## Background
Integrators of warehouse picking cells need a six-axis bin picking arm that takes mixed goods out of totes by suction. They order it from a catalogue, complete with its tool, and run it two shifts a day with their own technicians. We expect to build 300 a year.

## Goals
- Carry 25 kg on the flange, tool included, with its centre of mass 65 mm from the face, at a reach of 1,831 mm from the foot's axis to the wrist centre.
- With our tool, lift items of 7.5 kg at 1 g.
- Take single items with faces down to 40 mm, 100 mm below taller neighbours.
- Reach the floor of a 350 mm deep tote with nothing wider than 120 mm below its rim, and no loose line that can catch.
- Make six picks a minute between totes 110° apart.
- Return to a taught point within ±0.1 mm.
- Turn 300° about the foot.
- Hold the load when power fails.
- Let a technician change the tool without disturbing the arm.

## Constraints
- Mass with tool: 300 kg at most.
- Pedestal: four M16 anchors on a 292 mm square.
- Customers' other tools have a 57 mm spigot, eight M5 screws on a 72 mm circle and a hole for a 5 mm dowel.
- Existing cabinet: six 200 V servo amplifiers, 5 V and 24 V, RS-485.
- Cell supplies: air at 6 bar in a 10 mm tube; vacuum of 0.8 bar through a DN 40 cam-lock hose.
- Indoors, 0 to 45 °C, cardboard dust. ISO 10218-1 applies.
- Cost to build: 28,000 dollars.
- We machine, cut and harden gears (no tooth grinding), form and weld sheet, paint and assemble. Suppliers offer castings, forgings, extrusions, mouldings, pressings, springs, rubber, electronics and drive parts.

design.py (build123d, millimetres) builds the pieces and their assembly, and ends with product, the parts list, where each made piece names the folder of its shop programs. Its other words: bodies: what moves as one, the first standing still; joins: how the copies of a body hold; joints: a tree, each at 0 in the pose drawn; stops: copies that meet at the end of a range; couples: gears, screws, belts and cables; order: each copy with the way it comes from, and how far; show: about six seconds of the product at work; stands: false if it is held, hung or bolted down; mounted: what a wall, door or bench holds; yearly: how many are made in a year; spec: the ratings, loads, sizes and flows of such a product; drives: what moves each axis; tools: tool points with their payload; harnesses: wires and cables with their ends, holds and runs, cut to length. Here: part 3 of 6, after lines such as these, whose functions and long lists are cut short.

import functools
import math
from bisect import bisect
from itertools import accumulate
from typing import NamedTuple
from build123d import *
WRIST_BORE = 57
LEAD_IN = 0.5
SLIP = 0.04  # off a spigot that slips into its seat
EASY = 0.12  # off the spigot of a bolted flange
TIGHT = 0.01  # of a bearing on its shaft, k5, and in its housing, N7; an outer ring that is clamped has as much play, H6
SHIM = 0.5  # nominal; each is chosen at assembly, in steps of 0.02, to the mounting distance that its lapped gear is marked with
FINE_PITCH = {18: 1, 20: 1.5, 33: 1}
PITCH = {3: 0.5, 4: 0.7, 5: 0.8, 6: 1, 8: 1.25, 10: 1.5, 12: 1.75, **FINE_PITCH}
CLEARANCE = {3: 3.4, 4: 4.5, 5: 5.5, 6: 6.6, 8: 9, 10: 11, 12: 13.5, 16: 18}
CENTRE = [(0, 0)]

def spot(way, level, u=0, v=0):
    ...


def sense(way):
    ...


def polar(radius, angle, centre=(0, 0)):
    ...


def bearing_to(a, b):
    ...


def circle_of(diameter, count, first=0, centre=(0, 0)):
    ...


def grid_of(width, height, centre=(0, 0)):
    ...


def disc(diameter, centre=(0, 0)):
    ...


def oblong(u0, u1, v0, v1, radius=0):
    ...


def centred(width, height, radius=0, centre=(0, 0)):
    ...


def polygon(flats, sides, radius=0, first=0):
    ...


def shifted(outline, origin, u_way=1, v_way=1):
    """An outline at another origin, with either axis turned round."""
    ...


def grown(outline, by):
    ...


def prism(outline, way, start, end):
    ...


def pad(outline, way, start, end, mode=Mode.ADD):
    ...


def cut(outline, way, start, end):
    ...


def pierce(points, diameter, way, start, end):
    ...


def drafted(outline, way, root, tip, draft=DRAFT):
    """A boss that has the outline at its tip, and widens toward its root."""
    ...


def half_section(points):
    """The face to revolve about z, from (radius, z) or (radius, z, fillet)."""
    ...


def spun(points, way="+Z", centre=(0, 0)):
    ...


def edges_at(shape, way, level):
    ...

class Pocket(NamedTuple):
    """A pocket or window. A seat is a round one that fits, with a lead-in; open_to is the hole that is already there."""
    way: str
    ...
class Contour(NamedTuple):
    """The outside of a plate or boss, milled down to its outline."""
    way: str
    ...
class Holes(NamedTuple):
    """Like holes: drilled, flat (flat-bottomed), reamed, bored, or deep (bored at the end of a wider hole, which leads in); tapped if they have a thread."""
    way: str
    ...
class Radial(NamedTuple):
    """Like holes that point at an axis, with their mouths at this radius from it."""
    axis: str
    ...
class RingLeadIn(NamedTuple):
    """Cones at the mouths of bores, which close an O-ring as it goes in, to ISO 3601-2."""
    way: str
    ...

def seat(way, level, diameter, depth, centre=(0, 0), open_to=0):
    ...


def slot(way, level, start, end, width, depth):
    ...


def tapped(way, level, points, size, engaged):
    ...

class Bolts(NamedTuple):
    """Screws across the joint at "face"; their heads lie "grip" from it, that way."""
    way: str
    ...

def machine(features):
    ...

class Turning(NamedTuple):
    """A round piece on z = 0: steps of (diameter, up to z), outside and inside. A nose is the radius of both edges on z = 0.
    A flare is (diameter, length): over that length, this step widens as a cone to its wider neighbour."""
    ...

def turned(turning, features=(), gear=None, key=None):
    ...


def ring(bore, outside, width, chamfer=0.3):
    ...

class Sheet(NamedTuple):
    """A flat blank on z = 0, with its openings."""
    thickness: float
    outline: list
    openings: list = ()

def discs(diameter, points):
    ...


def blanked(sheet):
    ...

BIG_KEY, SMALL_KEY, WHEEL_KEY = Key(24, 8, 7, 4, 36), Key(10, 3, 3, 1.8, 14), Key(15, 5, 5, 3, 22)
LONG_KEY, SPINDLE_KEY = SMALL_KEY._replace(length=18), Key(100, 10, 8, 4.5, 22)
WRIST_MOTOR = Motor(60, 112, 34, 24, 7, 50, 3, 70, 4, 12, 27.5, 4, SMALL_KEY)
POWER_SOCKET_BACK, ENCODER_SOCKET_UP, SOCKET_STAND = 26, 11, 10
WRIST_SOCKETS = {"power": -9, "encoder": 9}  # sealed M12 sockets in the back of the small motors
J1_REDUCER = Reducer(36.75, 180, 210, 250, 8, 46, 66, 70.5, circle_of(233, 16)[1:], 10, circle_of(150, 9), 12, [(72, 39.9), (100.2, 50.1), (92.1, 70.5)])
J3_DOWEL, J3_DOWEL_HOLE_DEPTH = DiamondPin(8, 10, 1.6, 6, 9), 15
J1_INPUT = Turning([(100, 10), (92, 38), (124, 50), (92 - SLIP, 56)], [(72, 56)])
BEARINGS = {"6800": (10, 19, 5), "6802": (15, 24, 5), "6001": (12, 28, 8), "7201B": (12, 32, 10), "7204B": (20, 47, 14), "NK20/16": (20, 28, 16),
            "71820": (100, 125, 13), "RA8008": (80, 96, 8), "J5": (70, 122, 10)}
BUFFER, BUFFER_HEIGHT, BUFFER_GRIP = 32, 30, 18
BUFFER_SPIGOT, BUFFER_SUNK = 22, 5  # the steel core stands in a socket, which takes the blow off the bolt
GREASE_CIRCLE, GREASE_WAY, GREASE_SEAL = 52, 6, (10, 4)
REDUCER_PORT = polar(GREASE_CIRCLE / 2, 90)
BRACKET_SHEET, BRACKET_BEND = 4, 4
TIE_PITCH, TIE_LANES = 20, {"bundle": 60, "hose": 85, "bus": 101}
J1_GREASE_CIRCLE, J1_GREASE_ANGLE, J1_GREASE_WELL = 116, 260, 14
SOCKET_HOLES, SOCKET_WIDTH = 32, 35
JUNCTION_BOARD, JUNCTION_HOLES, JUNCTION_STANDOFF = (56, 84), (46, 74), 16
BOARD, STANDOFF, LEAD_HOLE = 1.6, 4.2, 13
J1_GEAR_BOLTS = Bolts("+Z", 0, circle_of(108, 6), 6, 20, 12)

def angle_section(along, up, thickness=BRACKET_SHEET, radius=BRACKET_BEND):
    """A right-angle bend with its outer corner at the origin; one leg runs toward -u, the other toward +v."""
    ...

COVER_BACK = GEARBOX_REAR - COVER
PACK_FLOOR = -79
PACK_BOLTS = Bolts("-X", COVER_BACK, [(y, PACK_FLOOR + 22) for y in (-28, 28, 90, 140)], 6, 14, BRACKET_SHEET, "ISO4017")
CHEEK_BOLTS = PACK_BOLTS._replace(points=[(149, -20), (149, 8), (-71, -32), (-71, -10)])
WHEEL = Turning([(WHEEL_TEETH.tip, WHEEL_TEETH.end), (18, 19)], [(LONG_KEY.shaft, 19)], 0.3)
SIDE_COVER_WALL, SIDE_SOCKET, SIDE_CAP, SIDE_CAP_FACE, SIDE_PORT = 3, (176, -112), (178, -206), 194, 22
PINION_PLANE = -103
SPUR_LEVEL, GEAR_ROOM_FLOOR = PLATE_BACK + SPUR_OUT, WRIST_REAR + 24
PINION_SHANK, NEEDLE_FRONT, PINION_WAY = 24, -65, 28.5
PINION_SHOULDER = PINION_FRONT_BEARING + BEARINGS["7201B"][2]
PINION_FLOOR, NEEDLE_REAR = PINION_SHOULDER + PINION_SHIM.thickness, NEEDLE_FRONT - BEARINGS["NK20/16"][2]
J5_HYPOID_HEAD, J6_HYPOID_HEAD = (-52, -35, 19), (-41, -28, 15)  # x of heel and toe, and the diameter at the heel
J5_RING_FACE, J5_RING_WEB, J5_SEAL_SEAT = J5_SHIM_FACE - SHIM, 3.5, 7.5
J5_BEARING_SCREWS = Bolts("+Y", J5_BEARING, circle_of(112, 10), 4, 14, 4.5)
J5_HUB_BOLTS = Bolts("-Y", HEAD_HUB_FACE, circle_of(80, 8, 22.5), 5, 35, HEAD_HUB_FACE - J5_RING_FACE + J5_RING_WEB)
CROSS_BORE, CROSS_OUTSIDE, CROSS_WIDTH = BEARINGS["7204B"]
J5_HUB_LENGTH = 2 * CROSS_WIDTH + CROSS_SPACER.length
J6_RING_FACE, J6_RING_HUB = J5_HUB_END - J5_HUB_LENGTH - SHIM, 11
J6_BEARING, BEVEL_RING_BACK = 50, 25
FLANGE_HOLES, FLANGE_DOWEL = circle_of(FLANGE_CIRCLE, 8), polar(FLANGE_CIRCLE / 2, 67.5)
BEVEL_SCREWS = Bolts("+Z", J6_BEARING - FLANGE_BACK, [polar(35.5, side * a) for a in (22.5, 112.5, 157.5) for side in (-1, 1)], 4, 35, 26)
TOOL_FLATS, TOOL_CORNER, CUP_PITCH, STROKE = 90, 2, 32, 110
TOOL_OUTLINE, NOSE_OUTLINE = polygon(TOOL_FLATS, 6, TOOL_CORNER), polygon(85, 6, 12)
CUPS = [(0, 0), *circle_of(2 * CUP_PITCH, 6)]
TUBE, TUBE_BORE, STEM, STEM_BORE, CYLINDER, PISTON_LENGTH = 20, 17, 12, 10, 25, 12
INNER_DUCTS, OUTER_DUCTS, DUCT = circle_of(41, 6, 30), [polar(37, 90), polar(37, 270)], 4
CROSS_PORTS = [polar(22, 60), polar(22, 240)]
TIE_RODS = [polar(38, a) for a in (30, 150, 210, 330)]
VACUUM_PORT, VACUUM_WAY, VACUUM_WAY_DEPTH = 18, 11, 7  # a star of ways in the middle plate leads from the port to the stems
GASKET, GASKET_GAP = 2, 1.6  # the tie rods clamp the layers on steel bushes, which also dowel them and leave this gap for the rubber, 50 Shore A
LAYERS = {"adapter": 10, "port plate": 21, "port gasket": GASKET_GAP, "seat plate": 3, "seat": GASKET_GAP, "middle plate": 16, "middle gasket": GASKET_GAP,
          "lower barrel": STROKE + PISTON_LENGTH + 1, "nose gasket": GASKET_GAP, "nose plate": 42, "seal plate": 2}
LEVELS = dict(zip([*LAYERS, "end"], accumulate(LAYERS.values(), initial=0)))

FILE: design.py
BUSH, BUSH_IN_PLATE = 8, 3.5
STACK_BUSH = ring(5.3, BUSH - SLIP, 12, 0.2)
BUSH_IN_BARREL = STACK_BUSH.length - BUSH_IN_PLATE - GASKET_GAP
BUSH_AT_SEAT = (STACK_BUSH.length - LAYERS["seat plate"]) / 2 - GASKET_GAP
BUSH_LEVELS = [LEVELS["port gasket"] - BUSH_AT_SEAT, LEVELS["middle gasket"] - BUSH_IN_PLATE, LEVELS["nose gasket"] - BUSH_IN_BARREL]
ROD_SEAL, STEM_SEAL = (TUBE, 26, 4), (STEM, 18, 4)
# Each tube is guided by a plain bearing in the nose plate and by the band on its piston, 30 to 140 apart. The stroke ends on a bumper under the piston, with air all round it
GUIDE_BUSH, BUMPER = ring(TUBE + 0.06, 23, 30, 0.3), ring(TUBE - 0.3, 23, 2, 0)
BUMPER_LEVEL = LEVELS["nose plate"] - STROKE - BUMPER.length
# The adapter, a flared collar, stays on the flange. The whole tool plugs into its skirt, where six screws hold it from outside
TOOL_SPIGOT, PORT_RECESS, TOOL_SCREW_LEVEL = 88, 6, 14
ADAPTER_FLARE, ADAPTER_OUTSIDE, ADAPTER_PILOT = 118, 100, 3
ADAPTER_FLOOR = ADAPTER_PILOT + LAYERS["adapter"]
ADAPTER_RIM = ADAPTER_FLOOR + LAYERS["port plate"] - 0.5
ADAPTER_BOLTS = Bolts("+Z", 0, FLANGE_HOLES, 5, 12, 4.7)
ADAPTER = Turning([(WRIST_BORE - SLIP, ADAPTER_PILOT), (ADAPTER_FLARE, ADAPTER_PILOT + 3), (ADAPTER_OUTSIDE, ADAPTER_RIM)], [(53, ADAPTER_FLOOR), (TOOL_SPIGOT, ADAPTER_RIM)],
                  flare=(ADAPTER_OUTSIDE, 14))
ADAPTER_CUTS = [*ADAPTER_BOLTS._replace(face=ADAPTER_PILOT).sunk(LAYERS["adapter"]), Holes("+Z", ADAPTER_FLOOR, [FLANGE_DOWEL], 5.02, LAYERS["adapter"] + 1, "reamed")]
SKIRT_HOLES = Radial("Z", ADAPTER_FLOOR + TOOL_SCREW_LEVEL, (0, 0), ADAPTER_OUTSIDE / 2, range(0, 360, 60), Holes("+Z", 0, CENTRE, CLEARANCE[5], 7, countersink=11.8))
SPIGOT_HOLES = Radial("Z", TOOL_SCREW_LEVEL, (0, 0), TOOL_SPIGOT / 2, SKIRT_HOLES.angles, tapped("+Z", 0, CENTRE, 5, 10.3))
TOOL_SCREW = Bolts("+Z", -0.3, CENTRE, 5, 16, 0, "ISO10642")


def through(layer, points, diameter, kind="drilled"):
    return Holes("+Z", LAYERS[layer], points, diameter, LAYERS[layer] + 0.5, kind)


def bush_seats(way, level, depth):
    return Holes(way, level, TIE_RODS, BUSH, depth, "bored")


PORT_WALL = LAYERS["port plate"] - PORT_RECESS
# Two posts stand in the flange's bore; the pilot tubes are tied to their necks, so that no pull or twist reaches the fittings
POST_RADIUS, POST_ANGLES, POST_SUNK, POST_NECK = 23, (0, 180), 7, (60, 66)
TIE_POST = Turning([(5.03, POST_SUNK), (6, POST_NECK[0]), (4, POST_NECK[1]), (6, 69)])
TIE_POSTS = [polar(POST_RADIUS, a) for a in POST_ANGLES]
PORT_OUTLINE = disc(TOOL_SPIGOT - 2 * SLIP)
PORT_PLATE_CUTS = [*(slot("+Z", LAYERS["port plate"], a, b, DUCT, 2) for a, b in zip(CROSS_PORTS, OUTER_DUCTS)),
                   bush_seats("+Z", LAYERS["port plate"], BUSH_AT_SEAT), tapped("+Z", LAYERS["port plate"], TIE_RODS, 5, 11), seat("-Z", 0, 54, PORT_RECESS),
                   tapped("-Z", PORT_RECESS, INNER_DUCTS + CROSS_PORTS, 5, PORT_WALL), tapped("-Z", PORT_RECESS, CENTRE, 20, PORT_WALL),
                   Holes("-Z", PORT_RECESS, TIE_POSTS, 5, POST_SUNK + 1, "reamed")]
# Seven ducts each feed the top of one cylinder. The eighth runs on to a gallery in the nose plate, which lies below the pistons' stop and has a port to every cylinder
RETURN_DUCT, RETURN_PORTS, GALLERY = INNER_DUCTS[4], circle_of(CUP_PITCH, 6), 3
FEEDS = [*zip([duct for duct in INNER_DUCTS if duct != RETURN_DUCT] + OUTER_DUCTS, [CUPS[k] for k in (2, 0, 4, 5, 1, 3, 6)])]
PORT_OF = dict(zip(INNER_DUCTS + OUTER_DUCTS, INNER_DUCTS + CROSS_PORTS))
CUP_PORTS = [PORT_OF[duct] for cup in CUPS for duct, fed in FEEDS if fed == cup]
ORIFICE = 1  # in the fitting of each cup's port: the cup goes out at 0.5 m/s, and comes back at 0.3
STEM_SUNK = 8
MIDDLE_PLATE_CUTS = [*(slot("+Z", LAYERS["middle plate"], duct, polar(10.5, bearing_to(cup, duct), cup), DUCT, 2) for duct, cup in FEEDS),
                     through("middle plate", TIE_RODS, CLEARANCE[5]), through("middle plate", INNER_DUCTS + OUTER_DUCTS, 3), through("middle plate", CUPS, STEM_BORE),
                     bush_seats("+Z", LAYERS["middle plate"], BUSH_IN_PLATE), Holes("+Z", LAYERS["middle plate"], CUPS, STEM + 0.06, STEM_SUNK, "bored"),
                     *(slot("-Z", 0, a, b, VACUUM_WAY, VACUUM_WAY_DEPTH) for a, b in zip(CUPS[1:4], CUPS[4:])), bush_seats("-Z", 0, BUSH_AT_SEAT)]
NOSE_FLANGE, GUIDE_BUSH_END = 6, LAYERS["nose plate"] - ROD_SEAL[2]
NOSE_PLATE_CUTS = [Contour("+Z", LAYERS["nose plate"], NOSE_OUTLINE, LAYERS["nose plate"] - NOSE_FLANGE, 6), through("nose plate", TIE_RODS, CLEARANCE[5]),
                   Holes("+Z", LAYERS["nose plate"], CUPS, *ROD_SEAL[1:], "bored"), Holes("+Z", GUIDE_BUSH_END, CUPS, GUIDE_BUSH.outside[0][0], GUIDE_BUSH.length, "deep"),
                   Holes("-Z", 0, CUPS, TUBE + 0.5, GUIDE_BUSH_END - GUIDE_BUSH.length + 0.5, "flat"),
                   bush_seats("-Z", 0, BUSH_IN_PLATE), Holes("-Z", 0, RETURN_PORTS, 9.5, GALLERY, "flat"),
                   *(slot("-Z", 0, a, b, GALLERY, GALLERY) for a, b in [*zip(RETURN_PORTS, RETURN_PORTS[1:] + RETURN_PORTS[:1]), (RETURN_DUCT, polar(14, 270))])]
AIR_DUCTS = discs(DUCT, INNER_DUCTS + OUTER_DUCTS)
BARREL_DUCTS, GASKET_DUCTS = AIR_DUCTS + discs(CLEARANCE[5], TIE_RODS), AIR_DUCTS + discs(BUSH + 0.2, TIE_RODS)
EXTRUDED_BORE = 24.4
LOWER_BARREL_CUTS = [through("lower barrel", CUPS, CYLINDER, "deep"), RingLeadIn("+Z", LAYERS["lower barrel"], CUPS, CYLINDER), RingLeadIn("-Z", 0, CUPS, CYLINDER),
                     bush_seats("+Z", LAYERS["lower barrel"], BUSH_IN_BARREL), bush_seats("-Z", 0, BUSH_IN_BARREL)]
SEAT_PLATE = Sheet(LAYERS["seat plate"], TOOL_OUTLINE, [*GASKET_DUCTS, disc(VACUUM_PORT)])  # it parts the cross ports from the vacuum ways under them
# Rubber keeps its volume: the port gaskets are cut down to webs, with windows over the vacuum ways and slots at bushes and outer ducts, into which the squeezed rubber gives way
GASKET_DUCT, GASKET_SLOTS = 5, [(CUPS[1:], 13, 9), (TIE_RODS, 7, BUSH + 0.2), (OUTER_DUCTS, 6, 6)]  # places, length toward the middle, and width
PORT_GASKET = Sheet(GASKET, disc(TOOL_SPIGOT), [disc(VACUUM_PORT), *discs(GASKET_DUCT, INNER_DUCTS),
                                                *([(*q, width / 2) for q in (p, polar(length, bearing_to(p, CUPS[0]), p))] for places, length, width in GASKET_SLOTS for p in places)])
BARREL_GASKET = Sheet(GASKET, TOOL_OUTLINE, GASKET_DUCTS + discs(CYLINDER, CUPS))
SEAL_PLATE = Sheet(LAYERS["seal plate"], NOSE_OUTLINE, discs(CLEARANCE[5], TIE_RODS) + discs(TUBE + 0.8, CUPS))
# Three bands, each in two halves, clamp the shrouds to the body; below them the narrower, dark nose shows
SHROUD_SHEET, BAND_SHEET, BAND_WIDTH, BAND_PITCH, SHROUD_GAP, SHROUD_SCREW_OFFSET = 1, 1.5, 14, 60, 1.5, 6
BAND_LEVELS = [LEVELS["middle plate"] + LAYERS["middle plate"] / 2 + k * BAND_PITCH for k in range(3)]
SHROUD_TOP, SHROUD_END = LEVELS["port gasket"], BAND_LEVELS[-1] + BAND_WIDTH / 2
SHROUD_FACES, SCREWED_FACES = (30, 90, 150), (30, 150, 210, 330)
SHROUD_SCREWS = Bolts("+X", TOOL_FLATS / 2, [(SHROUD_SCREW_OFFSET, z) for z in BAND_LEVELS], 3, 6, SHROUD_SHEET + BAND_SHEET, "ISO7380")  # in the flat that faces +x


def shroud_holes(layer):
    """Those that fall in this layer, from its own top."""
    return SHROUD_SCREWS._replace(points=[(y, z - LEVELS[layer]) for y, z in SHROUD_SCREWS.points if 0 < z - LEVELS[layer] < LAYERS[layer]]).tapped()


def tool_layer(layer, features, openings=(), outline=TOOL_OUTLINE):
    with BuildPart() as plate:
        add(blanked(Sheet(LAYERS[layer], outline, openings)))
        machine(features)
        if shroud_holes(layer).points:
            with Locations(*(Rot(0, 0, a) for a in SCREWED_FACES)):
                machine([shroud_holes(layer)])
    return plate.part


def make_tool_adapter():
    return turned(ADAPTER, [*ADAPTER_CUTS, SKIRT_HOLES])


def make_port_plate():
    return tool_layer("port plate", [*PORT_PLATE_CUTS, SPIGOT_HOLES], outline=PORT_OUTLINE)


def make_seat_plate():
    return blanked(SEAT_PLATE)


def make_port_gasket():
    return blanked(PORT_GASKET)


def make_barrel_gasket():
    return blanked(BARREL_GASKET)


def make_stack_bush():
    return turned(STACK_BUSH)


def make_seal_plate():
    return blanked(SEAL_PLATE)


def make_middle_plate():
    return tool_layer("middle plate", MIDDLE_PLATE_CUTS)


def make_lower_barrel():
    return tool_layer("lower barrel", LOWER_BARREL_CUTS, BARREL_DUCTS + discs(EXTRUDED_BORE, CUPS))


def make_nose_plate():
    return tool_layer("nose plate", NOSE_PLATE_CUTS)


class HalfSkin(NamedTuple):
    """Three flats of bent sheet, that stand so far off the tool's body, with holes at these levels in the outer two."""
    off: float
    thickness: float
    length: float
    holes: list

    @property
    def radius(self):
        return TOOL_CORNER + self.off


SHROUD_SIDE = TOOL_FLATS * math.tan(math.radians(30))
SHROUD_HOLE = 3.8
SHROUD = HalfSkin(0, SHROUD_SHEET, SHROUD_END - SHROUD_TOP, [z - SHROUD_TOP for z in BAND_LEVELS])
BAND = HalfSkin(SHROUD_SHEET, BAND_SHEET, BAND_WIDTH, [BAND_WIDTH / 2])


def half_skin(skin):
    right, left = (TOOL_OUTLINE[k][:2] for k in (1, 2))
    inner, outer = (polar(SHROUD_SIDE / 2 - SHROUD_GAP, SHROUD_FACES[0] - 90, polar(TOOL_FLATS / 2 + skin.off + t, SHROUD_FACES[0])) for t in (0, skin.thickness))
    section = [(*inner, 0), (*outer, 0), (*right, skin.radius + skin.thickness), (*left, skin.radius + skin.thickness), (-outer[0], outer[1], 0), (-inner[0], inner[1], 0),
               (*left, -skin.radius), (*right, -skin.radius)]
    with BuildPart() as half:
        pad(section, "Z", 0, skin.length)
        with Locations(*(Rot(0, 0, a) for a in SCREWED_FACES[:2])):
            pierce([(SHROUD_SCREW_OFFSET, z) for z in skin.holes], SHROUD_HOLE, "X", TOOL_FLATS / 2 - 1, TOOL_FLATS / 2 + 4)
    return half.part


def make_shroud():
    return half_skin(SHROUD)


def make_shroud_band():
    return half_skin(BAND)


TUBE_END = LEVELS["end"] + 2
TUBE_LENGTH, TUBE_TAPER, TUBE_TIP = TUBE_END - BUMPER_LEVEL, 1.5, 19  # the tube is ground to 20 h8; the tapers lead the lips of the rod seals on
TUBE_THREAD, TUBE_THREAD_DEPTH = 18, 12  # M18 x 1 at both ends, for piston and ferrule: the ferrule unscrews, and the nose plate then comes off over the tubes
FERRULE_THREAD, FERRULE_SHOULDER, FERRULE_FACE = (TUBE_THREAD, FINE_PITCH[TUBE_THREAD], 0, 7), 9, 25
CUP_LENGTH, CUP_DIAMETER, CUP_FOLDS, CUP_NECK = 21, 30, 2, 8  # pressed flat, two folds take 9 of the stroke
CUP_RIB, BARB = 5, 17.5  # the rib in the cup's neck sits behind the ferrule's barb
FERRULE = Turning([(TUBE_THREAD, FERRULE_THREAD[3]), (16.4, FERRULE_SHOULDER), (23, 21), (19, FERRULE_FACE), (14, FERRULE_FACE + CUP_RIB), (BARB, FERRULE_FACE + CUP_NECK)],
                  [(STEM_BORE, FERRULE_FACE + CUP_NECK)])
FERRULE_CUTS = [Pocket(way, sense(way) * 12.5, centred(32, 12, 4.2, (0, 18)), 2) for way in ("+X", "-X")]  # 21 across flats
CUP_BORE = BARB - 0.5  # the neck is stretched over the barb
FERRULE_LEVEL = TUBE_END - FERRULE_SHOULDER
CUP_LEVEL = FERRULE_LEVEL + FERRULE_FACE
# The piston's z runs from its thread up to its crown. The seal on the stem snaps into a groove there, whose lip holds it against the blow-off
PISTON_LAND, BAND_GROOVE, PISTON_GROOVE, PISTON_TOP = CYLINDER - 0.5, (11, 15.2), (17, 19), FERRULE_SHOULDER + PISTON_LENGTH
GUIDE_BAND = ring(22, CYLINDER - 0.08, 4, 0)
CROWN_BORE, CROWN_LIP = 16.4, 1
STEM_SEAL_FLOOR = PISTON_TOP - CROWN_LIP - STEM_SEAL[2] - 0.3
PISTON = Turning([*FERRULE.outside[:2], (PISTON_LAND, BAND_GROOVE[0]), (GUIDE_BAND.inside[0][0], BAND_GROOVE[1]), (PISTON_LAND, PISTON_GROOVE[0]), (22.5, PISTON_GROOVE[1]), (PISTON_LAND, PISTON_TOP)],
                 [(STEM + 0.6, STEM_SEAL_FLOOR), (STEM_SEAL[1], PISTON_TOP - CROWN_LIP), (CROWN_BORE, PISTON_TOP)], 0.2)
PISTON_LEVEL = BUMPER_LEVEL + FERRULE_SHOULDER
# The stem ends in a plug, with cross holes above it. The return air presses the rubber seat on the ferrule against the plug's cone, which shuts a retracted cup off
VALVE_SEAT, SEAT_BITE = Sheet(GASKET, disc(TUBE_BORE - 0.5), [disc(STEM_BORE)]), 0.9
PLUG_HEAD = 4
STEM_PLUG = Turning([(STEM - 0.1, PLUG_HEAD), (STEM_BORE - 0.1, 10)], chamfer=1.5)
PLUG_LEVEL, STEM_LEVEL = FERRULE_LEVEL - VALVE_SEAT.thickness + SEAT_BITE, LEVELS["middle gasket"] - STEM_SUNK
STEM_LENGTH = PLUG_LEVEL - PLUG_HEAD - STEM_LEVEL
STEM_HOLES = [Holes(way, STEM / 2, [(0, STEM_LENGTH - up)], 6, STEM + 0.5) for way, up in (("+X", 10), ("+Y", 18))]


def make_vacuum_tube():
    with BuildPart() as tube:
        revolve(half_section([(TUBE_BORE / 2, 0), (TUBE_TIP / 2, 0), (TUBE / 2, TUBE_TAPER), (TUBE / 2, TUBE_LENGTH - TUBE_TAPER), (TUBE_TIP / 2, TUBE_LENGTH), (TUBE_BORE / 2, TUBE_LENGTH)]), Axis.Z)
        cut(disc(TUBE_THREAD), "Z", TUBE_LENGTH, TUBE_LENGTH - TUBE_THREAD_DEPTH)
        cut(disc(TUBE_THREAD), "Z", 0, TUBE_THREAD_DEPTH)
    return tube.part


def make_vacuum_stem():
    return turned(ring(STEM_BORE, STEM, STEM_LENGTH, 0), STEM_HOLES)


def make_stem_plug():
    return turned(STEM_PLUG)


def make_valve_seat():
    return blanked(VALVE_SEAT)


def make_tie_post():
    return turned(TIE_POST)


def make_piston():
    return turned(PISTON)


def make_cup_ferrule():
    return turned(FERRULE, FERRULE_CUTS)


# ================================================================ valve pack; its origin is the bracket's front left corner, under the floor
# The bracket is a tray. Its lip and the ears of both cheeks are bolted to the gearbox cover; a skirt stiffens its rear edge. The right cheek is a low rim, which leaves the valves open
PACK_LEFT, PACK_LENGTH, PACK_WIDTH, PACK_LIP, PACK_EAR = 168, 335, 258, 32, 32
PACK_CORNER, PACK_RELIEF, RELIEF_RADIUS = BRACKET_SHEET + BRACKET_BEND, 14, 4  # the width of a bend, and how far it ends from the tray's corner
# Each cheek: bottom and top of its ear, and the corners of its top edge from there to the rear
LEFT_CHEEK = (36, 110, [(-262, 98, 12), (PACK_RELIEF - PACK_LENGTH + 6, 24, 6)])
RIGHT_CHEEK = (36, 80, [(-18, 72, 8), (-62, 62, -30), (PACK_RELIEF - PACK_LENGTH + 6, 26, 6)])
PACK_AT = (COVER_BACK, PACK_LEFT, PACK_FLOOR)
VACUUM_VALVE_AT, VALVE_BANK_AT, NODE_AT = (-290, -196), (-112, -228), (-268, -70)
REGULATORS = [(-135, 84), (-250, 84)]
BLOW_OFF_AT, BRANCH_AT = (-254, 14), (-40, -4)  # the blow-off regulator hangs on the rim; the branch fitting is screwed into the valve bank from below
VACUUM_VALVE_HOLES = (40, 56)
NODE_BOARD, NODE_HOLES, NODE_BOX, NODE_WALL, NODE_POST = (80, 60), (72, 52), (110, 76, 60), 2.5, 18
VACUUM_VALVE_SCREWS = Bolts("-Z", BRACKET_SHEET, grid_of(*VACUUM_VALVE_HOLES, VACUUM_VALVE_AT), 5, 12, BRACKET_SHEET, "ISO7380")
VALVE_BANK_SCREWS = Bolts("-Z", BRACKET_SHEET, grid_of(120, 20, VALVE_BANK_AT), 5, 12, BRACKET_SHEET, "ISO7380")
NODE_SLOT_PLACES, NODE_DRAFT, NODE_EAR = (-16, 0, 16), 3, 12
# In each slot a slit grommet grips its lead and shuts the box, pressed by the lid
NODE_SLOT, NODE_SLOT_DEPTH = [(0, 0, 4.5), (0, 17, 5.5)], 11
NODE_SLOTS = [(NODE_BOX[0] / 2 - 1.7, y, NODE_BOX[2] - NODE_SLOT_DEPTH) for y in NODE_SLOT_PLACES]
NODE_EARS = grid_of(NODE_BOX[0] + 4, NODE_BOX[1] - 20)
NODE_BOX_SCREWS = Bolts("-Z", 0, grid_of(*NODE_HOLES), 2.9, 13, BRACKET_SHEET, "TAPPING")
NODE_LID_SCREWS = Bolts("+Z", NODE_BOX[2], NODE_EARS, 2.9, 13, 2, "TAPPING")
NODE_BOARD_SCREWS = Bolts("+Z", NODE_POST, grid_of(*NODE_HOLES), 2.9, 9.5, BOARD, "TAPPING")
REGULATOR_SCREWS = Bolts("-Y", 0, [(x, z + dz) for x, z in REGULATORS for dz in (-14, 14)], 5, 12, BRACKET_SHEET, "ISO7380")
BLOW_OFF_HOLES = [(-14, 9), (14, 9)]
BLOW_OFF_SCREWS = Bolts("+Y", -PACK_WIDTH, [(BLOW_OFF_AT[0] + x, BLOW_OFF_AT[1] + z) for x, z in BLOW_OFF_HOLES], 5, 12, BRACKET_SHEET, "ISO7380")
PACK_TIE = (-88, -134)
# The forearm's two cables part at plug pairs under the floor: kind, lane and diameter of each. Ties hold them, and the cables before and behind them
ELBOW_PLUGS, ELBOW_PLUGS_AT = {"power": ("M23 12", -164, 28), "encoder": ("M17 12", -194, 21)}, -142
TIE_BEFORE, TIE_BEHIND, BUS_TIE = (-33, -132), (-178, -122), (-34, -36)
PACK_SLOTS = [*(centred(4, 10, 1.5, p) for p in [*circle_of(20, 2, 0, PACK_TIE), *circle_of(16, 2, 0, TIE_BEFORE)]), *(centred(10, 4, 1.5, p) for p in circle_of(14, 2, 90, BUS_TIE)),
              *(centred(10, 4, 1.5, p) for tie in [TIE_BEHIND, *((ELBOW_PLUGS_AT - 24, y) for _, y, _ in ELBOW_PLUGS.values())] for p in circle_of(20, 2, 90, tie))]
# The line post takes the drag of the pilot tubes: a bundle is tied to each of its faces
LINE_POST_AT, LINE_POST_WIDTH, LINE_POST_HEIGHT, LINE_POST_FOOT = (-115, -181, BRACKET_SHEET), 40, 140, 23
POST_TUBE_TIE, POST_TUBE_SLOPE = (0, 122), -35
LINE_POST_SLOTS = [[(*end, 2) for end in circle_of(6, 2, POST_TUBE_SLOPE, p)] for p in circle_of(16, 2, POST_TUBE_SLOPE + 90, POST_TUBE_TIE)]
LINE_POST_HOLES = Holes("-Z", 0, [(x, -15) for x in (-12, 12)], CLEARANCE[5], BRACKET_SHEET + 2)
LINE_POST_SCREWS = Bolts("+Z", BRACKET_SHEET, [(LINE_POST_AT[0] + x, LINE_POST_AT[1] + y) for x, y in LINE_POST_HOLES.points], 5, 8, BRACKET_SHEET)
PACK_OPENINGS = [*discs(CLEARANCE[5], VACUUM_VALVE_SCREWS.points + VALVE_BANK_SCREWS.points), *discs(CLEARANCE[3], grid_of(*NODE_HOLES, NODE_AT)),
                 oblong(-130, -28, -120, -56, 16), disc(17, (VALVE_BANK_AT[0] + BRANCH_AT[0], VALVE_BANK_AT[1] + BRANCH_AT[1])), *PACK_SLOTS]
WALL_TIES = {"wall front": (-66, 84), "wall rear": (-220, 84)}  # for the leads of the J4 motor
WALL_SLOTS = [centred(10, 4, 1.5, p) for tie in WALL_TIES.values() for p in circle_of(16, 2, 90, tie)]
PACK_BOLT_HOLES, CHEEK_BOLT_HOLES = ([(y - PACK_LEFT, z - PACK_FLOOR) for y, z in bolts.points] for bolts in (PACK_BOLTS, CHEEK_BOLTS))
PACK_ALONG, PACK_ACROSS = (PACK_RELIEF - PACK_LENGTH, -PACK_RELIEF), (PACK_RELIEF - PACK_WIDTH, -PACK_RELIEF)  # where the bends begin and end
PACK_NOTCHES = [(*p, -RELIEF_RADIUS) for p in grid_of(*(size - 2 * (PACK_RELIEF - RELIEF_RADIUS) for size in (PACK_LENGTH, PACK_WIDTH)), (-PACK_LENGTH / 2, -PACK_WIDTH / 2))]
SKIRT_DEPTH = 24
SKIRT_EDGE = [(y, SKIRT_DEPTH - 6, 6) for y in (PACK_ACROSS[1] - 6, PACK_ACROSS[0] + 6)]  # as y and depth under the floor's top


def cheek_edge(bottom, top, edge, front):
    """A cheek's free edge, from its front root round the ear to its rear root."""
    return [(RELIEF_RADIUS - PACK_RELIEF, bottom - RELIEF_RADIUS, -RELIEF_RADIUS), (front, bottom, 0), (front, top, 0), *edge]


def make_pack_bracket():
    sheet, corner = BRACKET_SHEET, PACK_CORNER
    with BuildPart() as bracket:
        pad(oblong(corner - PACK_LENGTH, -corner, corner - PACK_WIDTH, -corner), "Z", 0, sheet)
        for (x, y, r), (along, out) in zip(PACK_NOTCHES, grid_of(2, 2)):
            cut(centred(2 * corner, 2 * corner, -r, (x + along * (corner + r), y + out * (corner + r))), "Z", 0, sheet)
        pad(angle_section(20, PACK_LIP), "Y", *PACK_ACROSS)
        pad(shifted(angle_section(20, 12), (-PACK_LENGTH, sheet), -1, -1), "Y", *PACK_ACROSS)
        pad(shifted([*((y, corner, 0) for y in PACK_ACROSS), *SKIRT_EDGE], (0, sheet), 1, -1), "X", -PACK_LENGTH, sheet - PACK_LENGTH)
        for cheek, y, out in ((LEFT_CHEEK, 0, 1), (RIGHT_CHEEK, -PACK_WIDTH, -1)):
            pad(shifted(angle_section(20, 12), (y, 0), out), "X", *PACK_ALONG)
            pad([*((x, corner, 0) for x in PACK_ALONG), *cheek_edge(*cheek, -corner)], "Y", y, y - out * sheet)
            pad(shifted(angle_section(12, PACK_EAR), (0, y), 1, -out), "Z", *cheek[:2])
        pierce(BLOW_OFF_SCREWS.points, CLEARANCE[5], "Y", -PACK_WIDTH, sheet - PACK_WIDTH)
        for opening in PACK_OPENINGS:
            cut(opening, "Z", 0, BRACKET_SHEET)
        pierce(PACK_BOLT_HOLES + CHEEK_BOLT_HOLES, CLEARANCE[6], "X", -BRACKET_SHEET, 0)
        machine([LINE_POST_SCREWS.tapped(sheet)])
        pierce(REGULATOR_SCREWS.points, CLEARANCE[5], "Y", -BRACKET_SHEET, 0)
        for opening in WALL_SLOTS:
            cut(opening, "Y", -BRACKET_SHEET, 0)
    return bracket.part


def make_line_post():
    with BuildPart() as post:
        pad(angle_section(LINE_POST_FOOT, LINE_POST_HEIGHT), "X", -LINE_POST_WIDTH / 2, LINE_POST_WIDTH / 2)
        for opening in LINE_POST_SLOTS:
            cut(opening, "Y", -BRACKET_SHEET, 0)
        machine([LINE_POST_HOLES])
    return post.part


# The large hose ends in a coupling under the elbow, where the cell's vacuum line is plugged on; its bracket shares the screws of the elbow's tie plate
HOSE_BRACKET_WIDTH, HOSE_BRACKET_FOOT, HOSE_BRACKET_REACH, COUPLING_DROP, COUPLING_THREAD = 36, 35, 23, 88, 48
HOSE_BRACKET_LEG = [(HOSE_BRACKET_WIDTH / 2, 20, 0), (0, COUPLING_DROP, 33), (-HOSE_BRACKET_WIDTH / 2, 20, 0)]
HOSE_BRACKET_HOLES, COUPLING_HOLE = circle_of(TIE_PITCH, 2, 0, (0, -HOSE_BRACKET_REACH)), disc(COUPLING_THREAD + 0.5, (0, COUPLING_DROP))


def make_hose_bracket():
    with BuildPart() as bracket:
        pad(angle_section(HOSE_BRACKET_FOOT, HOSE_BRACKET_LEG[0][1]), "X", -HOSE_BRACKET_WIDTH / 2, HOSE_BRACKET_WIDTH / 2)
        pad(HOSE_BRACKET_LEG, "Y", -BRACKET_SHEET, 0)
        cut(COUPLING_HOLE, "Y", -BRACKET_SHEET, 0)
        pierce(HOSE_BRACKET_HOLES, CLEARANCE[6], "Z", 0, BRACKET_SHEET)
    return bracket.part


@functools.cache
def node_box_skin():
    length, width, height = NODE_BOX
    with BuildPart() as skin:
        add(drafted(centred(length, width, 9), "Z", 0, height, -NODE_DRAFT))
        for ear in NODE_EARS:
            add(drafted(disc(7.5, ear), "Z", height, height - NODE_EAR))
    return skin.part


def make_node_box():
    length, width, height = NODE_BOX
    with BuildPart() as box:
        add(node_box_skin())
        add(drafted(grown(centred(length, width, 9), -NODE_WALL), "Z", NODE_WALL, height, -NODE_DRAFT), mode=Mode.SUBTRACT)
        for post in NODE_BOARD_SCREWS.points:
            add(drafted(disc(6, post), "Z", NODE_WALL, NODE_POST))
        for points, top, bottom in ((NODE_EARS, height, height - NODE_EAR), (NODE_BOARD_SCREWS.points, NODE_POST, 0)):
            add([drafted(disc(2.15, p), "Z", top, bottom, 0.6) for p in points], mode=Mode.SUBTRACT)
        for _, *centre in NODE_SLOTS:
            cut(shifted(NODE_SLOT, centre), "X", length / 2 - 6, length / 2 + 1)
    return box.part


NODE_LID = Sheet(NODE_LID_SCREWS.grip, centred(NODE_BOX[0] + 12, NODE_BOX[1], 4), discs(CLEARANCE[3], NODE_EARS))


def make_node_lid():
    return blanked(NODE_LID)


def make_node_board():
    return blanked(Sheet(BOARD, centred(*NODE_BOARD), discs(3.2, NODE_BOARD_SCREWS.points)))


# ================================================================ bought parts
def female(points, size, start, end, pitch=None, way="Z"):
    return [{"male": False, "d": size, "pitch": pitch or PITCH[size], "from": list(spot(way, start, *p)), "to": list(spot(way, end, *p))} for p in points]


def male(*thread, **words):
    return [{**t, "male": True} for t in female(*thread, **words)]


CAP_HEADS = {3: (5.5, 2.5), 4: (7, 3), 5: (8.5, 4), 6: (10, 5), 8: (13, 6), 10: (16, 8), 12: (18, 10)}
BUTTON_HEADS = {3: (5.7, 2), 4: (7.6, 2.5), 5: (9.5, 3), 6: (10.5, 4)}
HEX_HEADS = {6: (10, 4)}
PAN_HEADS = {2.9: (5.6, 2.4)}
CAPTIVE_WASHERS = {4: (13, 1), 8: (30, 3), 10: (20, 2)}
SUNK_HEADS = {5: (11.2, 3)}


@functools.cache
def make_screw(standard, size, length):
    r = size / 2
    with BuildPart() as screw:
        revolve(half_section([(0, 0), (0, -length), (r - 0.4, -length), (r, 0.4 - length), (r, 0)]), Axis.Z)
        if standard == "ISO7380":
            (head, key), top = BUTTON_HEADS[size], 0.55 * size
            revolve(half_section([(0, 0), (head / 2, 0), (head / 2, 0.15 * top), (0.4 * head, 0.65 * top), (0.22 * head + 0.3, top), (0, top)]), Axis.Z)
        elif standard == "TAPPING":
            (head, top), key = PAN_HEADS[size], 2
            revolve(half_section([(0, 0), (head / 2, 0), (head / 2, top, 1), (0, top)]), Axis.Z)
        elif standard == "ISO4017":
            pad(polygon(HEX_HEADS[size][0], 6), "Z", 0, HEX_HEADS[size][1])
            return screw.part
        elif standard == "ISO10642":
            (head, key), top = SUNK_HEADS[size], 0
            revolve(half_section([(0, 0), (0, -head / 2), (head / 2, 0)]), Axis.Z)
        elif standard == "ISO4026":
            key, top = r, 0
        else:
            (head, key), (washer, under) = CAP_HEADS[size], CAPTIVE_WASHERS[size] if standard == "captive" else (0, 0)
            top = under + size
            revolve(half_section([(0, 0), (head / 2, 0), (head / 2, top - 0.1 * size), (0.45 * head, top), (0, top)]), Axis.Z)
            if washer:
                pad(disc(washer), "Z", 0, under)
        cut(polygon(key, 6), "Z", top, top - (0.35 if top < size else 0.55) * size)
    return screw.part


def make_shoulder_screw(size, thread, shoulder, length):
    """DIN 923, with the end of its shoulder on z = 0."""
    top = length + 2.7
    with BuildPart() as screw:
        add(Pos(0, 0, -thread) * turned(Turning([(size, thread), (shoulder, thread + length), (2.2 * size, thread + top)], chamfer=0.3)))
        cut(centred(1.2, 3 * size), "Z", top - 1.3, top)
    return screw.part


def make_key(key):
    with BuildPart() as piece:
        pad(key.outline(0), "X", key.floor, key.floor + key.height)
    return piece.part


def make_pin(diameter, length):
    return turned(Turning([(diameter, length)], chamfer=0.4))


def make_diamond_pin(pin):
    head, shank, slope = pin.head / 2, (pin.shank + TIGHT) / 2, math.tan(math.radians(pin.flank))
    section = [(0, -pin.sunk), (shank - LEAD_IN, -pin.sunk), (shank, LEAD_IN - pin.sunk), (shank, 0), (head, 0), (head, pin.height - pin.nose),
               (head - pin.nose * math.tan(math.radians(pin.taper)), pin.height), (0, pin.height)]
    tip = (math.sqrt(pin.head**2 - pin.land**2) + pin.land / slope) / 2
    rhombus = [(tip, 0, 0), (0, tip * slope, 0), (-tip, 0, 0), (0, -tip * slope, 0)]
    with BuildPart() as piece:
        revolve(half_section(section), Axis.Z)
        add(prism(disc(2 * pin.head), "Z", 0, pin.height) - prism(rhombus, "Z", 0, pin.height), mode=Mode.SUBTRACT)
    return piece.part


def make_rod(diameter, length):
    with BuildPart() as rod:
        pad(disc(diameter), "Z", 0, -length)
    return rod.part


def make_race(name, side):
    bore, outside, width = BEARINGS[name]
    split = bore + (0.32 if bore < 50 else 0.46) * (outside - bore)
    with BuildPart() as race:
        revolve((ring(bore, split, width) if side == "inner" else ring(split + 0.6, outside, width)).section(), Axis.Z)
        if name == "J5":
            pierce(*((J5_HUB_BOLTS.points, CLEARANCE[5]) if side == "inner" else (J5_BEARING_SCREWS.points, 4)), "Z", 0, width)
    return race.part


def make_lip_seal(bore, outside, width, squeeze=0):
    r, rim = bore / 2, outside / 2
    wall = (rim - r) / 3
    with BuildPart() as seal:
        revolve(half_section([(r + wall / 2, 0), (rim, 0), (rim, width), (rim - wall, width), (rim - wall, width / 3), (r + wall, width / 3), (r + wall, width),
                              (r - squeeze, width), (r - squeeze, width * 0.7)]), Axis.Z)
    return seal.part


def make_o_ring(bore, cord):
    with BuildPart() as o_ring:
        Torus((bore + cord) / 2, cord / 2)
    return o_ring.part


def make_lock_nut(thread, outside, width):
    """DIN 981, with its bearing face on z = 0."""
    with BuildPart() as nut:
        revolve(half_section([(thread / 2, 0), ((thread + outside) / 4, 0), (outside / 2, width / 3), (outside / 2, width), (thread / 2, width)]), Axis.Z)
        with PolarLocations(outside / 2, 4, 45):
            Box(width / 4 + 3, width / 2 + 1, 3 * width, mode=Mode.SUBTRACT)
    return nut.part


def make_hex_nut(thread, flats, height):
    return blanked(Sheet(height, polygon(flats, 6), [disc(thread)]))


def make_buffer():
    height = BUFFER_SUNK + BUFFER_HEIGHT
    return turned(Turning([(BUFFER_SPIGOT - EASY, BUFFER_SUNK), (BUFFER, height)], [(13, BUFFER_SUNK + BUFFER_GRIP), (20, height)], 1))

def octagon(flats):
    return polygon(flats, 8, flats / 24, 22.5)


def rotor_steps(motor, play=0):
    """Diameters of the rotor above the flange face, and where each ends."""
    journal, stack = motor.key.shaft * 1.25 + play, motor.length - motor.brake
    return [(journal, motor.flange + 8), (motor.frame / 2 + 6 * play, stack - 8), (journal, motor.length + 8)]


def make_stator(motor):
    (journal, start), (air_gap, end), _ = rotor_steps(motor, 0.1)
    with BuildPart() as stator:
        pad(centred(motor.frame, motor.frame, motor.frame / 6), "Z", 0, motor.flange)
        pad(disc(motor.pilot - SLIP), "Z", 0, 0.5 - motor.pilot_depth)
        pad(octagon(motor.frame - 2), "Z", motor.flange, motor.length - motor.brake)
        chamfer(edges_at(stator.part, "Z", motor.length - motor.brake), 1)
        machine([Contour("+Z", 3 * motor.flange, octagon(motor.frame - 3.5), 1)])  # the seam of the front shield
        cut(disc(journal), "Z", -motor.pilot_depth, motor.length)
        cut(disc(air_gap), "Z", start - 0.1, end + 0.1)
        pierce(circle_of(motor.circle, 4, 45), CLEARANCE[motor.screw], "Z", 0, motor.flange)
    return stator.part


def make_rotor(motor):
    end = motor.shaft_end
    steps = [(motor.key.shaft, end - motor.collar), *((d, end + z) for d, z in rotor_steps(motor))]
    with BuildPart() as rotor:
        with Locations((0, 0, -end)):
            add(turned(Turning(steps, chamfer=0.3)))
            add(Pos(0, 0, (end - motor.collar - motor.key.length) / 2) * make_key(motor.key))
        cut(disc(motor.end_screw), "Z", -end, 2.75 * motor.end_screw - end)
    return rotor.part


def make_brake(motor):
    with BuildPart() as brake:
        pad(octagon(motor.frame - 2), "Z", motor.length - motor.brake, motor.length)
        cut(disc(rotor_steps(motor, 0.1)[0][0]), "Z", 0, motor.length)
        if motor is not WRIST_MOTOR:
            pad(disc(motor.socket, (0, motor.length - POWER_SOCKET_BACK)), "X", motor.frame / 2 - 2, motor.frame / 2 + SOCKET_STAND)
    return brake.part


def make_encoder(motor):
    rim = motor.length + 0.55 * motor.cap
    with BuildPart() as encoder:
        pad(octagon(motor.frame - 4), "Z", motor.length, rim)
        add(drafted(octagon(motor.frame * 0.62), "Z", rim, motor.length + motor.cap, 10))
        fillet(edges_at(encoder.part, "Z", motor.length + motor.cap), motor.frame / 60)
        cut(disc(rotor_steps(motor, 0.1)[0][0]), "Z", motor.length, motor.length + 8.1)
        if motor is not WRIST_MOTOR:
            pad(disc(17, (0, motor.length + ENCODER_SOCKET_UP)), "X", motor.frame / 2 - 3, motor.frame / 2 + SOCKET_STAND)
            for angle in range(45, 360, 90):
                pad(disc(8, polar(54, angle)), "Z", rim, rim + 4)
                cut([(*polar(1.8, a, polar(54, angle)), 0) for a in range(0, 360, 60)], "Z", rim + 2, rim + 4)
            for angle in range(0, 360, 45):
                add(drafted([(*polar(r, angle + 22.5), 2) for r in (40, 46)], "Z", rim, motor.length + motor.cap - 5, 10))
        else:
            for y in WRIST_SOCKETS.values():
                pad(disc(12, (0, y)), "Z", rim, motor.length + motor.cap + SOCKET_STAND)
    return encoder.part


PLUGS = {"Power plug": (23, 28, 24, 46), "Shoulder plug": (40, 46, 27, 66), "Encoder plug": (17, 21, 20, 36)}  # thread, across, height of the bend, length of the tail
PLUG_PITCH, PLUG_AMPS = {17: 1, 23: 1, 40: 1.5}, {17: 3, 23: 30, 40: 70}


def make_plug(name):
    """An angled round plug: the socket's mouth is z = 0, and the cable leaves toward +x."""
    thread, body, bend, tail = PLUGS[name]
    with BuildPart() as plug:
        pad(disc(body), "Z", -8, 8)
        pad(disc(body - 4), "Z", 8, bend + body / 2 - 1)
        fillet(edges_at(plug.part, "Z", bend + body / 2 - 1), 3)
        pad(disc(body - 7, (0, bend)), "X", 0, tail)
        pad([(u, v + bend, r) for u, v, r in polygon(body - 5, 6)], "X", tail - 16, tail - 4)
        cut(disc(thread), "Z", -8, 0)
    return plug.part


O_RING_CORD, O_RING_GROOVE = 2, 1.6


def make_reducer_case(reducer):
    closed, groove = reducer.bore[-1][1] < reducer.length, reducer.flange_end + 0.8
    with BuildPart() as case:
        pad(disc(reducer.body - SLIP), "Z", reducer.case_start, reducer.length)
        pad(disc(reducer.flange), "Z", reducer.flange_start, reducer.flange_end)
        chamfer(edges_at(case.part, "Z", reducer.length), LEAD_IN)
        cut(disc(reducer.carrier + 0.1), "Z", 0, reducer.bore[-1][1] + 0.1 * closed)
        if closed:
            machine([Contour("-Z", reducer.bore[-1][1], disc(GREASE_CIRCLE - 2 * GREASE_WAY), 2, 2 * GREASE_WAY)])
            pierce([REDUCER_PORT], 8, "Z", 0, reducer.length)
        machine([Contour("-Z", groove, disc(reducer.body - 2 * O_RING_GROOVE), 2.6)])
        pierce(reducer.case_holes, CLEARANCE[reducer.case_screw], "Z", reducer.flange_start, reducer.flange_end)
    return case.part


def make_reducer_carrier(reducer):
    with BuildPart() as carrier:
        revolve(Turning([(reducer.carrier - SLIP, reducer.bore[-1][1])], reducer.bore).section(), Axis.Z)
        pierce(reducer.carrier_holes, reducer.carrier_screw, "Z", 0, 24)
        pierce(circle_of(J1_GREASE_CIRCLE if reducer is J1_REDUCER else GREASE_CIRCLE, 3), GREASE_WAY, "Z", 0, reducer.length)
        if reducer.dowels:
            pierce(reducer.dowels, J3_DOWEL.head + SLIP / 2, "Z", 0, J3_DOWEL_HOLE_DEPTH)
    return carrier.part


def make_j1_input():
    with BuildPart() as sleeve:
        revolve(J1_INPUT.section(), Axis.Z)
        pierce(J1_GEAR_BOLTS.points, J1_GEAR_BOLTS.size, "Z", 0, J1_INPUT.length)
    return sleeve.part


def make_input_gear(turning):
    with BuildPart() as gear:
        revolve(turning.section(), Axis.Z)
        cut(BIG_KEY.keyway(), "Z", 0, turning.inside[0][1])
    return gear.part


HYPOID_TAIL, HYPOID_KEY_AT, MESH_GAP = SPUR_LEVEL + 0.3, 0.5, 0.2
SPLINE, SPLINE_DEPTH, SPLINE_TEETH = 17.84, 0.8, 21  # DIN 5480 W18 x 0.8 x 21, tight on its flanks


def make_hypoid_pinion(heel, toe, diameter):
    """Its teeth lie between x = heel and toe, and are drawn as their cone; the needles run on its hardened journal."""
    seat_start, journal, neck = SPUR_LEVEL + WHEEL.length, BEARINGS["NK20/16"][0] / 2, max(9, diameter / 2)
    section = [(0, HYPOID_TAIL), (5, HYPOID_TAIL), (5, seat_start), (6 + TIGHT / 2, seat_start), (6 + TIGHT / 2, PINION_SHOULDER), (8.5, PINION_SHOULDER), (8.5, PINION_SHOULDER + 2),
               (PINION_SHANK / 2, PINION_SHOULDER + 8), (PINION_SHANK / 2, NEEDLE_REAR - 6), (journal, NEEDLE_REAR - 2), (journal, NEEDLE_FRONT + 1), (neck, NEEDLE_FRONT + 3), (neck, heel - 3),
               (diameter / 2, heel), (diameter / 2 - 1.5, toe), (0, toe)]
    with BuildPart() as pinion:
        revolve(half_section([(r, x - HYPOID_TAIL) for r, x in section]), Axis.Z)
        machine([LONG_KEY.seat(HYPOID_KEY_AT)])
        cut(disc(4), "Z", 0, 10)
    return pinion.part


def ring_height(back, pinion_head):
    return back - PINION_PLANE - pinion_head[2] / 2 - MESH_GAP


def make_j5_hypoid_ring():
    face = ring_height(J5_RING_FACE, J5_HYPOID_HEAD)
    with BuildPart() as gear:
        revolve(half_section([(35, 0), (46, 0), (46, 0.5), (60, 0.5), (60, face), (46, face), (45.5, J5_RING_WEB), (35, J5_RING_WEB)]), Axis.Z)
        pierce(J5_HUB_BOLTS.points, CLEARANCE[5], "Z", 0, J5_RING_WEB)
    return gear.part


def spline(diameter):
    tip, root, pitch = diameter / 2, diameter / 2 - SPLINE_DEPTH, 360 / SPLINE_TEETH
    return [(*polar(r, (k + share) * pitch), 0) for k in range(SPLINE_TEETH) for r, share in ((root, -0.34), (tip, -0.16), (tip, 0.16), (root, 0.34))]


def make_j6_hypoid_ring():
    face = ring_height(J6_RING_FACE, J6_HYPOID_HEAD)
    with BuildPart() as gear:
        revolve(half_section([(0, 0), (14, 0), (14, 0.5), (34, 0.5), (35, 2), (44, 2), (44, face), (31, face), (27, J6_RING_HUB), (0, J6_RING_HUB)]), Axis.Z)
        cut(spline(SPLINE - 2 * TIGHT), "Z", 0, J6_RING_HUB)
    return gear.part


def make_bevel_pinion():
    """It is cut on its shaft, whose far end is splined for the J6 ring."""
    r, seat_end = (CROSS_BORE + TIGHT) / 2, -J5_HUB_LENGTH - SHIM / 2
    with BuildPart() as gear:
        revolve(half_section([(0, seat_end), (r - 0.2, seat_end), (r, seat_end + 0.2), (r, SHIM), (14, SHIM), (14, 1.5), (20, 1.5), (20, 7), (28.4, 11), (28.4, 13), (23.8, 20),
                              (16, 20), (14, 17), (0, 17)]), Axis.Z)
        pad(spline(SPLINE), "Z", seat_end, -J5_HUB_LENGTH - J6_RING_HUB)
        cut(disc(8), "Z", -J5_HUB_LENGTH - J6_RING_HUB, 20 - J5_HUB_LENGTH - J6_RING_HUB)
    return gear.part


BEVEL_RING_LENGTH = J6_BEARING - SHIM - BEVEL_RING_BACK


def make_bevel_ring():
    with BuildPart() as gear:
        revolve(half_section([(31, 0), (37.2, 0), (43.2, 4), (43.2, 8), (42.5, 9), (42.5, BEVEL_RING_LENGTH), (31, BEVEL_RING_LENGTH)]), Axis.Z)
        pierce(BEVEL_SCREWS.points, BEVEL_SCREWS.size, "Z", BEVEL_RING_LENGTH - 12, BEVEL_RING_LENGTH)
    return gear.part


def make_needle_bearing():
    journal, outside, width = BEARINGS["NK20/16"]
    return turned(ring(journal + SLIP, outside, width, LEAD_IN))


def make_node_grommet(bore):
    half, top = NODE_WALL / 2 + 2, NODE_SLOT_DEPTH + 0.4
    with BuildPart() as grommet:
        pad(grown(NODE_SLOT, 2), "X", -half, half)
        machine([Contour("+X", NODE_WALL / 2, NODE_SLOT, NODE_WALL)])
        cut(oblong(-10, 10, top, 30), "X", -half, half)
        cut(oblong(-0.05, 0.05, 0, top), "X", -half, half)
        pierce(CENTRE, bore, "X", -half, half)
    return grommet.part


def make_socket_housing(socket):
    with BuildPart() as housing:
        pad(centred(43, socket.holes + 10, 4), "Z", 0, 4)
        pad(centred(41, socket.opening + 7, 5), "Z", 4, 29)
        pad(centred(47, 10, 2), "Z", 14, 22)
        cut(centred(SOCKET_WIDTH, socket.opening, 3), "Z", 0, 29)
        pierce(grid_of(SOCKET_HOLES, socket.holes), CLEARANCE[4], "Z", 0, 4)
    return housing.part


INSERT_DEPTH = 12
# Each field of contacts: its place along the insert, the size of its holes, and their pitch and number across and along
SIGNAL_CONTACTS = [(0, 3, (5, 8, 6, 7))]
POWER_CONTACTS = {70: (-30, 9, (14, 15, 2, 2)), 40: (0, 6, (7, 15, 4, 2)), 10: (30, 3, (5, 7, 6, 4))}  # two modules for each rating, in amps


def make_socket_insert(socket, contacts):
    with BuildPart() as insert:
        pad(centred(SOCKET_WIDTH, socket.opening, 3), "Z", 0, 22)
        pad(centred(SOCKET_WIDTH - 2, socket.opening - 5, 3), "Z", -INSERT_DEPTH, 0)
        for along, hole, grid in contacts:
            with Locations((0, along, 22)), GridLocations(*grid):
                Cylinder(hole / 2, 16, mode=Mode.SUBTRACT)
    return insert.part


def make_bulkhead(thread, flats, stand, reach, bore):
    """A fitting through a wall, with its shoulder on z = 0."""
    with BuildPart() as fitting:
        pad(polygon(flats, 6, 1), "Z", 0, 5)
        pad(disc(thread), "Z", -reach, stand)
        cut(disc(bore), "Z", -reach, stand)
    return fitting.part


def make_side_connector(diameter, stand):
    """A cap with four barbed legs that snap in behind the cover's wall."""
    r, catch = SIDE_PORT / 2 - 0.1, -SIDE_COVER_WALL - 0.05
    with BuildPart() as connector:
        revolve(half_section([(0, stand - 2), (r - 1, stand - 2), (r - 1, -8), (r - 0.3, -8), (r + 0.5, catch), (r, catch), (r, 6), (r + 1, 6), (r + 1, 0), (diameter / 2, 0),
                              (diameter / 2, stand, 3), (0, stand)]), Axis.Z)
        for size in ((8, 2 * r + 1.5), (2 * r + 1.5, 8)):
            cut(centred(*size), "Z", -8, 6)
    return connector.part


def make_battery_box():
    with BuildPart() as box:
        pad(centred(62, 86, 5), "Z", 0, 3)
        pad(centred(60, 62, 10), "Z", 3, 58)
        fillet(edges_at(box.part, "Z", 58), 3)
        pierce(grid_of(*JUNCTION_HOLES), CLEARANCE[3], "Z", 0, 3)
    return box.part


def leaning(x, y, z, angle):
    """A place whose own z points back and down, so many degrees below -x."""
    return Pos(x, y, z) * Rot(0, -90 - angle, 0)


# In the sleeve through the wrist, nine thin vacuum tubes together have a bore of 12, and bend on a radius of 15, a third of what one hose would need
VACUUM_LINE, VACUUM_BORE, TUBE_HEAD, TUBE_SOCKETS = 6, 4, 30, [(0, 0), *circle_of(20, 8)]
VACUUM_OUTLET, OUTLET_LENGTH = Pos(8, 30, 104) * Rot(0, 60, 0), 48
VACUUM_NECK, NECK_LENGTH = leaning(-52, -8, 50, 60), 168
BLOW_OFF_PORT, PILOT_PORT, VALVE_SOCKET = (-70, -42, 48), (-66, 32, 16), (-34, 58, 126)


def make_vacuum_valve():
    """Filter, air-piloted shut-off and blow-off valve and sensor in one, with a neck for the supply hose."""
    (blow_x, *blow), (pilot_x, *pilot) = BLOW_OFF_PORT, PILOT_PORT
    with BuildPart() as valve:
        pad(oblong(-58, 30, -50, 50), "Z", 34, 148)
        chamfer([*valve.edges().filter_by(Axis.Z), *edges_at(valve.part, "Z", 148)], 9)
        machine([Pocket("-Y", -50, oblong(-40, 12, 62, 124, 4), 2)])
        pad(oblong(-50, 26, -46, 46, 6), "Z", 0, 34)
        pad(oblong(-44, 16, -34, 34, 6), "Z", 148, 153)
        pad(disc(20, (-36, 22)), "Z", 148, 166)
        add(VACUUM_NECK * turned(Turning([(48, 56), (42, NECK_LENGTH - 44), (52, NECK_LENGTH - 26), (46, NECK_LENGTH)], chamfer=1.5)))
        add(VACUUM_OUTLET * turned(Turning([(TUBE_HEAD, OUTLET_LENGTH)]), [Holes("+Z", OUTLET_LENGTH, TUBE_SOCKETS, VACUUM_BORE, 10, "flat")]))
        pad(disc(11, blow), "X", blow_x, 0)
        pad(disc(11, pilot), "X", pilot_x, 0)
        pad(oblong(-18, 18, 10, 46, 4), "Y", 46, 72)
        pad(disc(12, VALVE_SOCKET[::2]), "Y", 0, VALVE_SOCKET[1])
        pierce(grid_of(*VACUUM_VALVE_HOLES), 5, "Z", 0, 11)
    return valve.part


BLOW_OFF_INLET, BLOW_OFF_OUTLET = (-16, -34, 13), (-39, 8, 13)


def make_blow_off_regulator():
    """It hangs on z = 0, with its inlet toward -y and its outlet toward -x."""
    with BuildPart() as regulator:
        pad(centred(54, 44, 3), "Z", 0, 24)
        chamfer(edges_at(regulator.part, "Z", 24), 2)
        pad(disc(24, (4, 0)), "Z", 24, 28)
        pad(disc(14, BLOW_OFF_INLET[::2]), "Y", BLOW_OFF_INLET[1], 0)
        pad(disc(11, BLOW_OFF_OUTLET[1:]), "X", BLOW_OFF_OUTLET[0], 0)
        pierce(BLOW_OFF_HOLES, 5, "Z", 0, 11)
    return regulator.part


BRANCH_ARMS, BRANCH_ARM_LENGTH = [leaning(-34, -20, -20, 48), leaning(-58, 2, -20, 38)], 62


def make_branch_fitting():
    """It hangs on its shoulder at z = 0; two swivel elbows with check valves reach back from it."""
    with BuildPart() as branch:
        pad(disc(10), "Z", 0, 8)
        pad(polygon(13, 6), "Z", -10, 0)
        pad([(0, 0, 11), (-34, -20, 10), (-58, 2, 10)][::-1], "Z", -28, -10)
        for arm in BRANCH_ARMS:
            add(arm * turned(Turning([(13, 18), (19, 26), (15, 44), (19, 54), (14, BRANCH_ARM_LENGTH)], chamfer=1)))
    return branch.part


COUPLING_BEND, COUPLING_TAIL = -32, 48


def make_supply_coupling():
    """A bulkhead elbow: its shoulder is on z = 0, its DN 40 cam-lock spigot points along z and its hose tail along x."""
    with BuildPart() as coupling:
        revolve(half_section([(0, -60), (26, -60, 12), (26, -5), (30, -5), (30, 0), (COUPLING_THREAD / 2, 0), (COUPLING_THREAD / 2, 16), (22, 16), (22, 30), (19.5, 34), (22, 38),
                              (22, 50, 2), (0, 50)]), Axis.Z)
        pad(disc(48, (0, COUPLING_BEND)), "X", 0, COUPLING_TAIL)
        cut(disc(34), "Z", COUPLING_BEND - 20, 50)
    return coupling.part


VALVE_PITCH, VALVE_TOP = 17, 96
BANK_PORTS = [(x, 32, 22) for x in (-63, -48, -33)]


def make_valve_bank():
    with BuildPart() as bank:
        pad(centred(160, 44, 3), "Z", 0, 34)
        for k in range(8):
            x = (k - 3.5) * VALVE_PITCH
            pad(centred(15, 40, 2, (x, 0)), "Z", 34, VALVE_TOP - 10)
            pad(disc(9, (x, 8)), "Z", VALVE_TOP - 10, VALVE_TOP)
        for x, y, z in BANK_PORTS:
            pad(disc(13, (x, z)), "Y", 20, y)
        pierce(grid_of(120, 20), 5, "Z", 0, 11)
        pierce([BRANCH_AT], 10, "Z", 0, 11)
    return bank.part


REGULATOR_PORT = 38


def make_regulator():
    """It hangs on z = 0, with its ports along x and its knob along y."""
    with BuildPart() as regulator:
        pad(centred(42, 50, 4), "Z", 0, 38)
        pad(centred(32, 32, 3), "Z", 38, 46)
        cut(disc(26), "Z", 45, 46)
        pad(disc(18, (0, 19)), "X", -REGULATOR_PORT, REGULATOR_PORT)
        add(spun([(0, 25), (17, 25), (17, 36), (14, 36), (13, 62, 3), (0, 62)], "-Y", (0, 19)))
        pierce([(-14, 0), (14, 0)], 5, "Z", 0, 11)
    return regulator.part


NIPPLE_HEIGHT, FITTING_HEIGHT, THROAT_END, SWIVEL_BORE = 30, 14, 2, 15


def make_nipple(thread, engaged, flats, collar, spigot, height, bore, throat):
    with BuildPart() as nipple:
        pad(disc(thread), "Z", -engaged, 0)
        pad(polygon(flats, 6), "Z", 0, collar)
        pad(disc(spigot), "Z", collar, height)
        cut(disc(bore), "Z", THROAT_END, height)
        cut(disc(throat), "Z", -engaged, THROAT_END)
    return nipple.part


def make_guide_band():
    with BuildPart() as band:
        revolve(GUIDE_BAND.section(), Axis.Z, 350)
    return band.part


def make_swivel_spigot():
    """The turning half of the vacuum swivel, with a push-in socket for each tube."""
    with BuildPart() as spigot:
        revolve(Turning([(17.4, 10.05), (20, 16), (TUBE_HEAD, NIPPLE_HEIGHT)], chamfer=0.3).section(), Axis.Z)
        cut(disc(20), "Z", 0, THROAT_END + 0.05)
        cut(disc(SWIVEL_BORE), "Z", 0, 18)
        cut(disc(TUBE_HEAD - 3), "Z", 18, 23)
        pierce(TUBE_SOCKETS, VACUUM_BORE, "Z", 23, NIPPLE_HEIGHT)
    return spigot.part


def make_bellows_cup():
    neck, fold = CUP_NECK, (CUP_LENGTH - CUP_NECK) / CUP_FOLDS
    outside = [(CUP_DIAMETER / 2 - (0 if k % 2 else 5), neck + (k + 1) * fold / 2) for k in range(2 * CUP_FOLDS)]
    with BuildPart() as cup:
        revolve(half_section([(6.75, 0), (11, 0), (13, 5), (13, neck), *outside, *((r - 1.8, z) for r, z in outside[::-1]),
                              (CUP_BORE / 2, neck), (CUP_BORE / 2, CUP_RIB), (6.75, CUP_RIB)]), Axis.Z)
    return cup.part
